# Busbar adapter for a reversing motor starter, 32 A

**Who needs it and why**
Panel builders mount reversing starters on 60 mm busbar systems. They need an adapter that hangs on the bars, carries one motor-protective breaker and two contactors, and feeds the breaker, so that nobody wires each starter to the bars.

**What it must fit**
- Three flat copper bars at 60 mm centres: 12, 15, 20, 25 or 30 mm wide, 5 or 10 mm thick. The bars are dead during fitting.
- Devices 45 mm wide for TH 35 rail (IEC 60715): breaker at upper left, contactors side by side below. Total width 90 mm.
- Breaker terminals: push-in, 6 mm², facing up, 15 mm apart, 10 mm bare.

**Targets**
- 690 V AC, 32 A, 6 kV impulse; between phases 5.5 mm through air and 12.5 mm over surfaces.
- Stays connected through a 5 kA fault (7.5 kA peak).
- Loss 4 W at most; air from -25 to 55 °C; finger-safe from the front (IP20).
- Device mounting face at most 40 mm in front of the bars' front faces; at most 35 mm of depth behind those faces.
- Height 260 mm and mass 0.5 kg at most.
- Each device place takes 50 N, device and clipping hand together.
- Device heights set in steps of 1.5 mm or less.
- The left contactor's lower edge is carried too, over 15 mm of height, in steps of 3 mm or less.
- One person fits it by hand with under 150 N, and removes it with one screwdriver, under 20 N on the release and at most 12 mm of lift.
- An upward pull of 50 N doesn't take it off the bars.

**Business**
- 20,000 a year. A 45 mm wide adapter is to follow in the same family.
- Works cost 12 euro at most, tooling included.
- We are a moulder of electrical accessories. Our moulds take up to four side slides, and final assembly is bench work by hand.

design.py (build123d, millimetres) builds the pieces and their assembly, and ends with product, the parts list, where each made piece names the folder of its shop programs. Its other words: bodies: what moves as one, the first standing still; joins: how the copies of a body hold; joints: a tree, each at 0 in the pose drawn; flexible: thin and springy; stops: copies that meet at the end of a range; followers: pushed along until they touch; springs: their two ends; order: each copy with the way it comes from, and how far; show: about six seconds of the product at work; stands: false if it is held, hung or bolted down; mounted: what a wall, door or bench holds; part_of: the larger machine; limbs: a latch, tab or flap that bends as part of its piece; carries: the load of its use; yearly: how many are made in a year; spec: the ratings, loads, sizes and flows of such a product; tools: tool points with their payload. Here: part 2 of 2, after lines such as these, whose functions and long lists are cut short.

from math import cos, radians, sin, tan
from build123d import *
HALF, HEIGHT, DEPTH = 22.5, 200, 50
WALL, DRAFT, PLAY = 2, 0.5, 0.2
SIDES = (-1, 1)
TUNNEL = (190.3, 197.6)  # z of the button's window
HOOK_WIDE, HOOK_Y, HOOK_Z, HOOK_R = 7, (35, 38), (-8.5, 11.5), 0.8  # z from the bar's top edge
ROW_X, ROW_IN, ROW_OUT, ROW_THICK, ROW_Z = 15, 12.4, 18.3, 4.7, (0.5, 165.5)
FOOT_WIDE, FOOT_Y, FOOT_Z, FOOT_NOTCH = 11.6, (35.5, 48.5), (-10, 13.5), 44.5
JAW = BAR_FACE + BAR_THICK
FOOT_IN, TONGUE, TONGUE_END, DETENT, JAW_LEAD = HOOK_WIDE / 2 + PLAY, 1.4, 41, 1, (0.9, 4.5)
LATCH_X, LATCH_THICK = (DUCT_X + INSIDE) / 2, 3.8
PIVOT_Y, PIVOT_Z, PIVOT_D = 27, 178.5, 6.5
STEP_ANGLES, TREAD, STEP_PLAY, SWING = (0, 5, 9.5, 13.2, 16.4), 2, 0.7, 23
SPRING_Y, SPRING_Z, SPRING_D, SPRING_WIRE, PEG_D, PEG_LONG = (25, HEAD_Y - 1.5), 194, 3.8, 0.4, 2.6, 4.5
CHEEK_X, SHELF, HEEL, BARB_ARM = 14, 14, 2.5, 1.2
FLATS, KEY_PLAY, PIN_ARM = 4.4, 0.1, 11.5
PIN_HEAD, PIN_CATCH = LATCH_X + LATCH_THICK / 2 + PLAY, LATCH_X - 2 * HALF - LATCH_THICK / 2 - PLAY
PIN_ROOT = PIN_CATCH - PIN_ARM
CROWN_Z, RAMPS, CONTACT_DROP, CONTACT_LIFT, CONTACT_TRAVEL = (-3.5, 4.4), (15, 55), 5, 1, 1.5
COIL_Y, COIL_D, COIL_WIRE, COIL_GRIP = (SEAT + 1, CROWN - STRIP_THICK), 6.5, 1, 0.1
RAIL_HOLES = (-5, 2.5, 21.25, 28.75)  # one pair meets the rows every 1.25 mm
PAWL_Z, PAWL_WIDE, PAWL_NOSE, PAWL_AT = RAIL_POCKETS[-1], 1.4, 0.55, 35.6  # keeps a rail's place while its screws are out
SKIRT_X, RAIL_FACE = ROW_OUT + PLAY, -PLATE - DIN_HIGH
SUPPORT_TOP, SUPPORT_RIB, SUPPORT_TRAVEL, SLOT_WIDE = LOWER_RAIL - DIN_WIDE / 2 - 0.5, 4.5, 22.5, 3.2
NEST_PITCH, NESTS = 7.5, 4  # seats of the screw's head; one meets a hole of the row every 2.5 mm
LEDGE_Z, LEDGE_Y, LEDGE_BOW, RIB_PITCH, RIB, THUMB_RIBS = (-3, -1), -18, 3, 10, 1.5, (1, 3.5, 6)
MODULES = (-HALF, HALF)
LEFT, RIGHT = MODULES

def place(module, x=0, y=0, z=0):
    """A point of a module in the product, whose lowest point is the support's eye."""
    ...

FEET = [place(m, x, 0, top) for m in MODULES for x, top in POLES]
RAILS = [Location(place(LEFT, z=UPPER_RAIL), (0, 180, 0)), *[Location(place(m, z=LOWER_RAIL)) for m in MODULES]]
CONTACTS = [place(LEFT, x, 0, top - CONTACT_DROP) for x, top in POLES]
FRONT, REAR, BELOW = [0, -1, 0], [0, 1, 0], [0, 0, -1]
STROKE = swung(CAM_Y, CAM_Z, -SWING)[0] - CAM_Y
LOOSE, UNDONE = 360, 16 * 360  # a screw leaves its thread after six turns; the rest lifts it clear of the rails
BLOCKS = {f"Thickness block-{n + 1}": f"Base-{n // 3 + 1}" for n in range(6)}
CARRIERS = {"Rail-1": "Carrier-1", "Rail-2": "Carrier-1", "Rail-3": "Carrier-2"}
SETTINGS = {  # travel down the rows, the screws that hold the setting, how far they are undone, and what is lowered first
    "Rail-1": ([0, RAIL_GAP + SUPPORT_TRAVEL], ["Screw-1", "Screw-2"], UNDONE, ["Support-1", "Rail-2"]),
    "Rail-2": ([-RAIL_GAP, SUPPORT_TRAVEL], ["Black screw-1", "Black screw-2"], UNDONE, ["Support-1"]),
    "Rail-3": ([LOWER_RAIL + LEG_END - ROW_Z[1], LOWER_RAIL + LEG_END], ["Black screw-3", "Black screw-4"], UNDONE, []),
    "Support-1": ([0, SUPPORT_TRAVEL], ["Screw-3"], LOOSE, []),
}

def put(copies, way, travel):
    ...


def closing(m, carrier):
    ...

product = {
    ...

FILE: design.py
    "limbs": [
        *[{"name": f"detent {copy}", "of": copy, "box": [[-FOOT_WIDE, JAW, 0.1], [-WALL, TONGUE_END + 0.5, FOOT_Z[1] + 1]],
           "at": [x - FOOT_IN - TONGUE / 2, HOOK_Y[1], z], "axis": FRONT, "range": [0, 4]}
          for copy, (x, _, z) in zip(BLOCKS, FEET)],
        *[{"name": f"pawl {k} {copy}", "of": copy, "box": [[s * SKIRT_X - WALL, 1, PAWL_Z[0] + 0.1], [s * SKIRT_X + WALL, 3.5, PAWL_Z[1] - 0.5]],
           "at": (at * Pos(s * (SKIRT_X + RIB / 2), ROW_THICK / 2, PAWL_Z[0] + 0.1)).position, "axis": [0, s, 0], "range": [0, 3]}
          for copy, at in zip(CARRIERS, RAILS) for k, s in enumerate(SIDES, 1)],
        {"name": "heel", "of": "Button-1", "box": [[-LATCH_THICK, HEEL + 0.1, TUNNEL[0] - 1], [LATCH_THICK, SHELF + HEEL + 0.5, TUNNEL[0] + 2]],
         "at": place(RIGHT, LATCH_X, HEEL + 0.1, TUNNEL[0] + 0.9), "axis": [1, 0, 0], "range": [0, 4.5]},
        {"name": "barb", "of": "Latch pin-1", "box": [[PIN_ROOT + 0.1, 0.5, -FLATS], [PIN_CATCH + 0.5, FLATS, FLATS]],
         "at": place(RIGHT, PIN_ROOT + 0.1, PIVOT_Y + (FLATS - BARB_ARM) / 2, PIVOT_Z), "axis": BELOW, "range": [0, 4]},
    ],
    "followers": [
        # The top bar also swings the latches in, and they then rest on that bar instead of the button
        {"joint": "swing", "between": ["Latch-2", "Button-1"], "toward": -1},
        *[{"joint": f"detent {copy}", "between": [f"detent {copy}", on], "toward": -1} for copy, on in BLOCKS.items()],
        *[{"joint": f"pawl {k} {copy}", "between": [f"pawl {k} {copy}", on], "toward": -1} for copy, on in CARRIERS.items() for k in (1, 2)],
    ],
    "stops": [
        {"joint": "release", "at": 0, "between": ["heel", "Base-2"]},
        {"joint": "swing", "at": SWING, "between": ["Latch-2", "Base-2"]},
        *[{"joint": f"lift {n}", "at": 0, "between": [f"Contact-{n}", "Base-1"]} for n in (1, 2, 3)],
        *[{"joint": f"lift {n}", "at": CONTACT_TRAVEL, "between": [f"Contact-{n}", "Carrier-1"]} for n in (1, 2, 3)],
        {"joint": "set Support-1", "at": SUPPORT_TRAVEL, "between": ["Support-1", "Screw-3"]},
    ],
    "springs": [
        *[{"copy": f"Latch spring-{m}", "from": ["frame", place(x, LATCH_X, SPRING_Y[1], SPRING_Z)],
           "to": ["latches", place(x, LATCH_X, SPRING_Y[0], SPRING_Z)]} for m, x in enumerate(MODULES, 1)],
        *[{"copy": f"Contact spring-{n}", "from": ["frame", [x, COIL_Y[0], z]],
           "to": [f"pole {n}", [x, COIL_Y[1], z]]} for n, (x, _, z) in enumerate(CONTACTS, 1)],
    ],
    "order": [  # the leads go in straight, and are arched last
        *[{"group": f"pole {n}", "steps": [{"put": [f"Contact-{n}"]}, put([f"Lead L{n}-1", f"Sheath L{n}-1"], FRONT, 10)]} for n in (1, 2, 3)],
        {"group": "sprung carrier", "steps": [{"put": ["Carrier-1"]}, put([f"Contact spring-{n}" for n in (1, 2, 3)], REAR, 20)]},
        {"put": ["Base-1"]},
        *[put([f"@pole {n}"], FRONT, 30) for n in (1, 2, 3)],
        *closing(1, "@sprung carrier"),
        {"group": "side module", "steps": [{"put": ["Base-2"]}, *closing(2, "Carrier-2")]},
        put(["@side module"], [1, 0, 0], 20),
        put(["Connector-1", "Connector-2"], REAR, 45),
        put(["Latch spring-1", "Latch spring-2"], FRONT, 45),  # straight down the tunnels onto their pegs
        {"put": ["Latch-1", "Latch-2"], "path": [[0, -5.5, 0], [0, 0, -12], [0, 45, 0]]},
        put(["Latch pin-1"], [1, 0, 0], 70),
        put(["Button-1"], FRONT, 25),
        *[put([f"Rail-{n}"], BELOW, 170) for n in (1, 2, 3)],
        put(["Support-1"], BELOW, 40),
        put([f"Screw-{n}" for n in (1, 2, 3)] + [f"Black screw-{n}" for n in (1, 2, 3, 4)], FRONT, 20),
    ],
    "show": [
        {"move": {"release": STROKE}, "seconds": 1.2},
        {"move": {f"lift {n}": CONTACT_LIFT for n in (1, 2, 3)}, "seconds": 0.7},
        {"move": {"release": 0}, "seconds": 0.5},
        {"move": {"undo Black screw-3": UNDONE, "undo Black screw-4": UNDONE, "undo Screw-3": LOOSE}, "seconds": 1.2},
        {"move": {"set Rail-3": RAIL_HOLES[2] - RAIL_HOLES[1], "set Support-1": 2 * NEST_PITCH}, "seconds": 1.3},
        {"move": {"undo Black screw-3": 0, "undo Black screw-4": 0, "undo Screw-3": 0}, "seconds": 1.2},
    ],
    "carries": [{"on": [copy], "newtons": 50} for copy in SETTINGS],  # a device, and the hand that clips it on
    "stands": False,
    "mounted": ["Base-1", "Base-2"],  # their hooks rest on the bars
    "part_of": "60 mm busbar system",
    "spec": {"volts": 690, "amps": 32, "hz": 50, "ka": 5, "bil_kv": 6, "watts_lost": 2.4, "ip": 20, "grams": 500,
             "size": [4 * HALF, None, None],
             "mates": [*[[f"Rail-{n}", "DIN rail"] for n in (1, 2, 3)],
                       *[[copy, "60 mm busbar system"] for copy in ("Base-1", "Base-2", "Contact-1", "Contact-2", "Contact-3")]],
             # One screwdriver holds the button in while the other hand lifts the adapter 10 mm and draws it forward
             "swap": {"pull": [0, 0, 1], "grip": "Base-1", "release": "release", "live": False, "tools": True}},
}
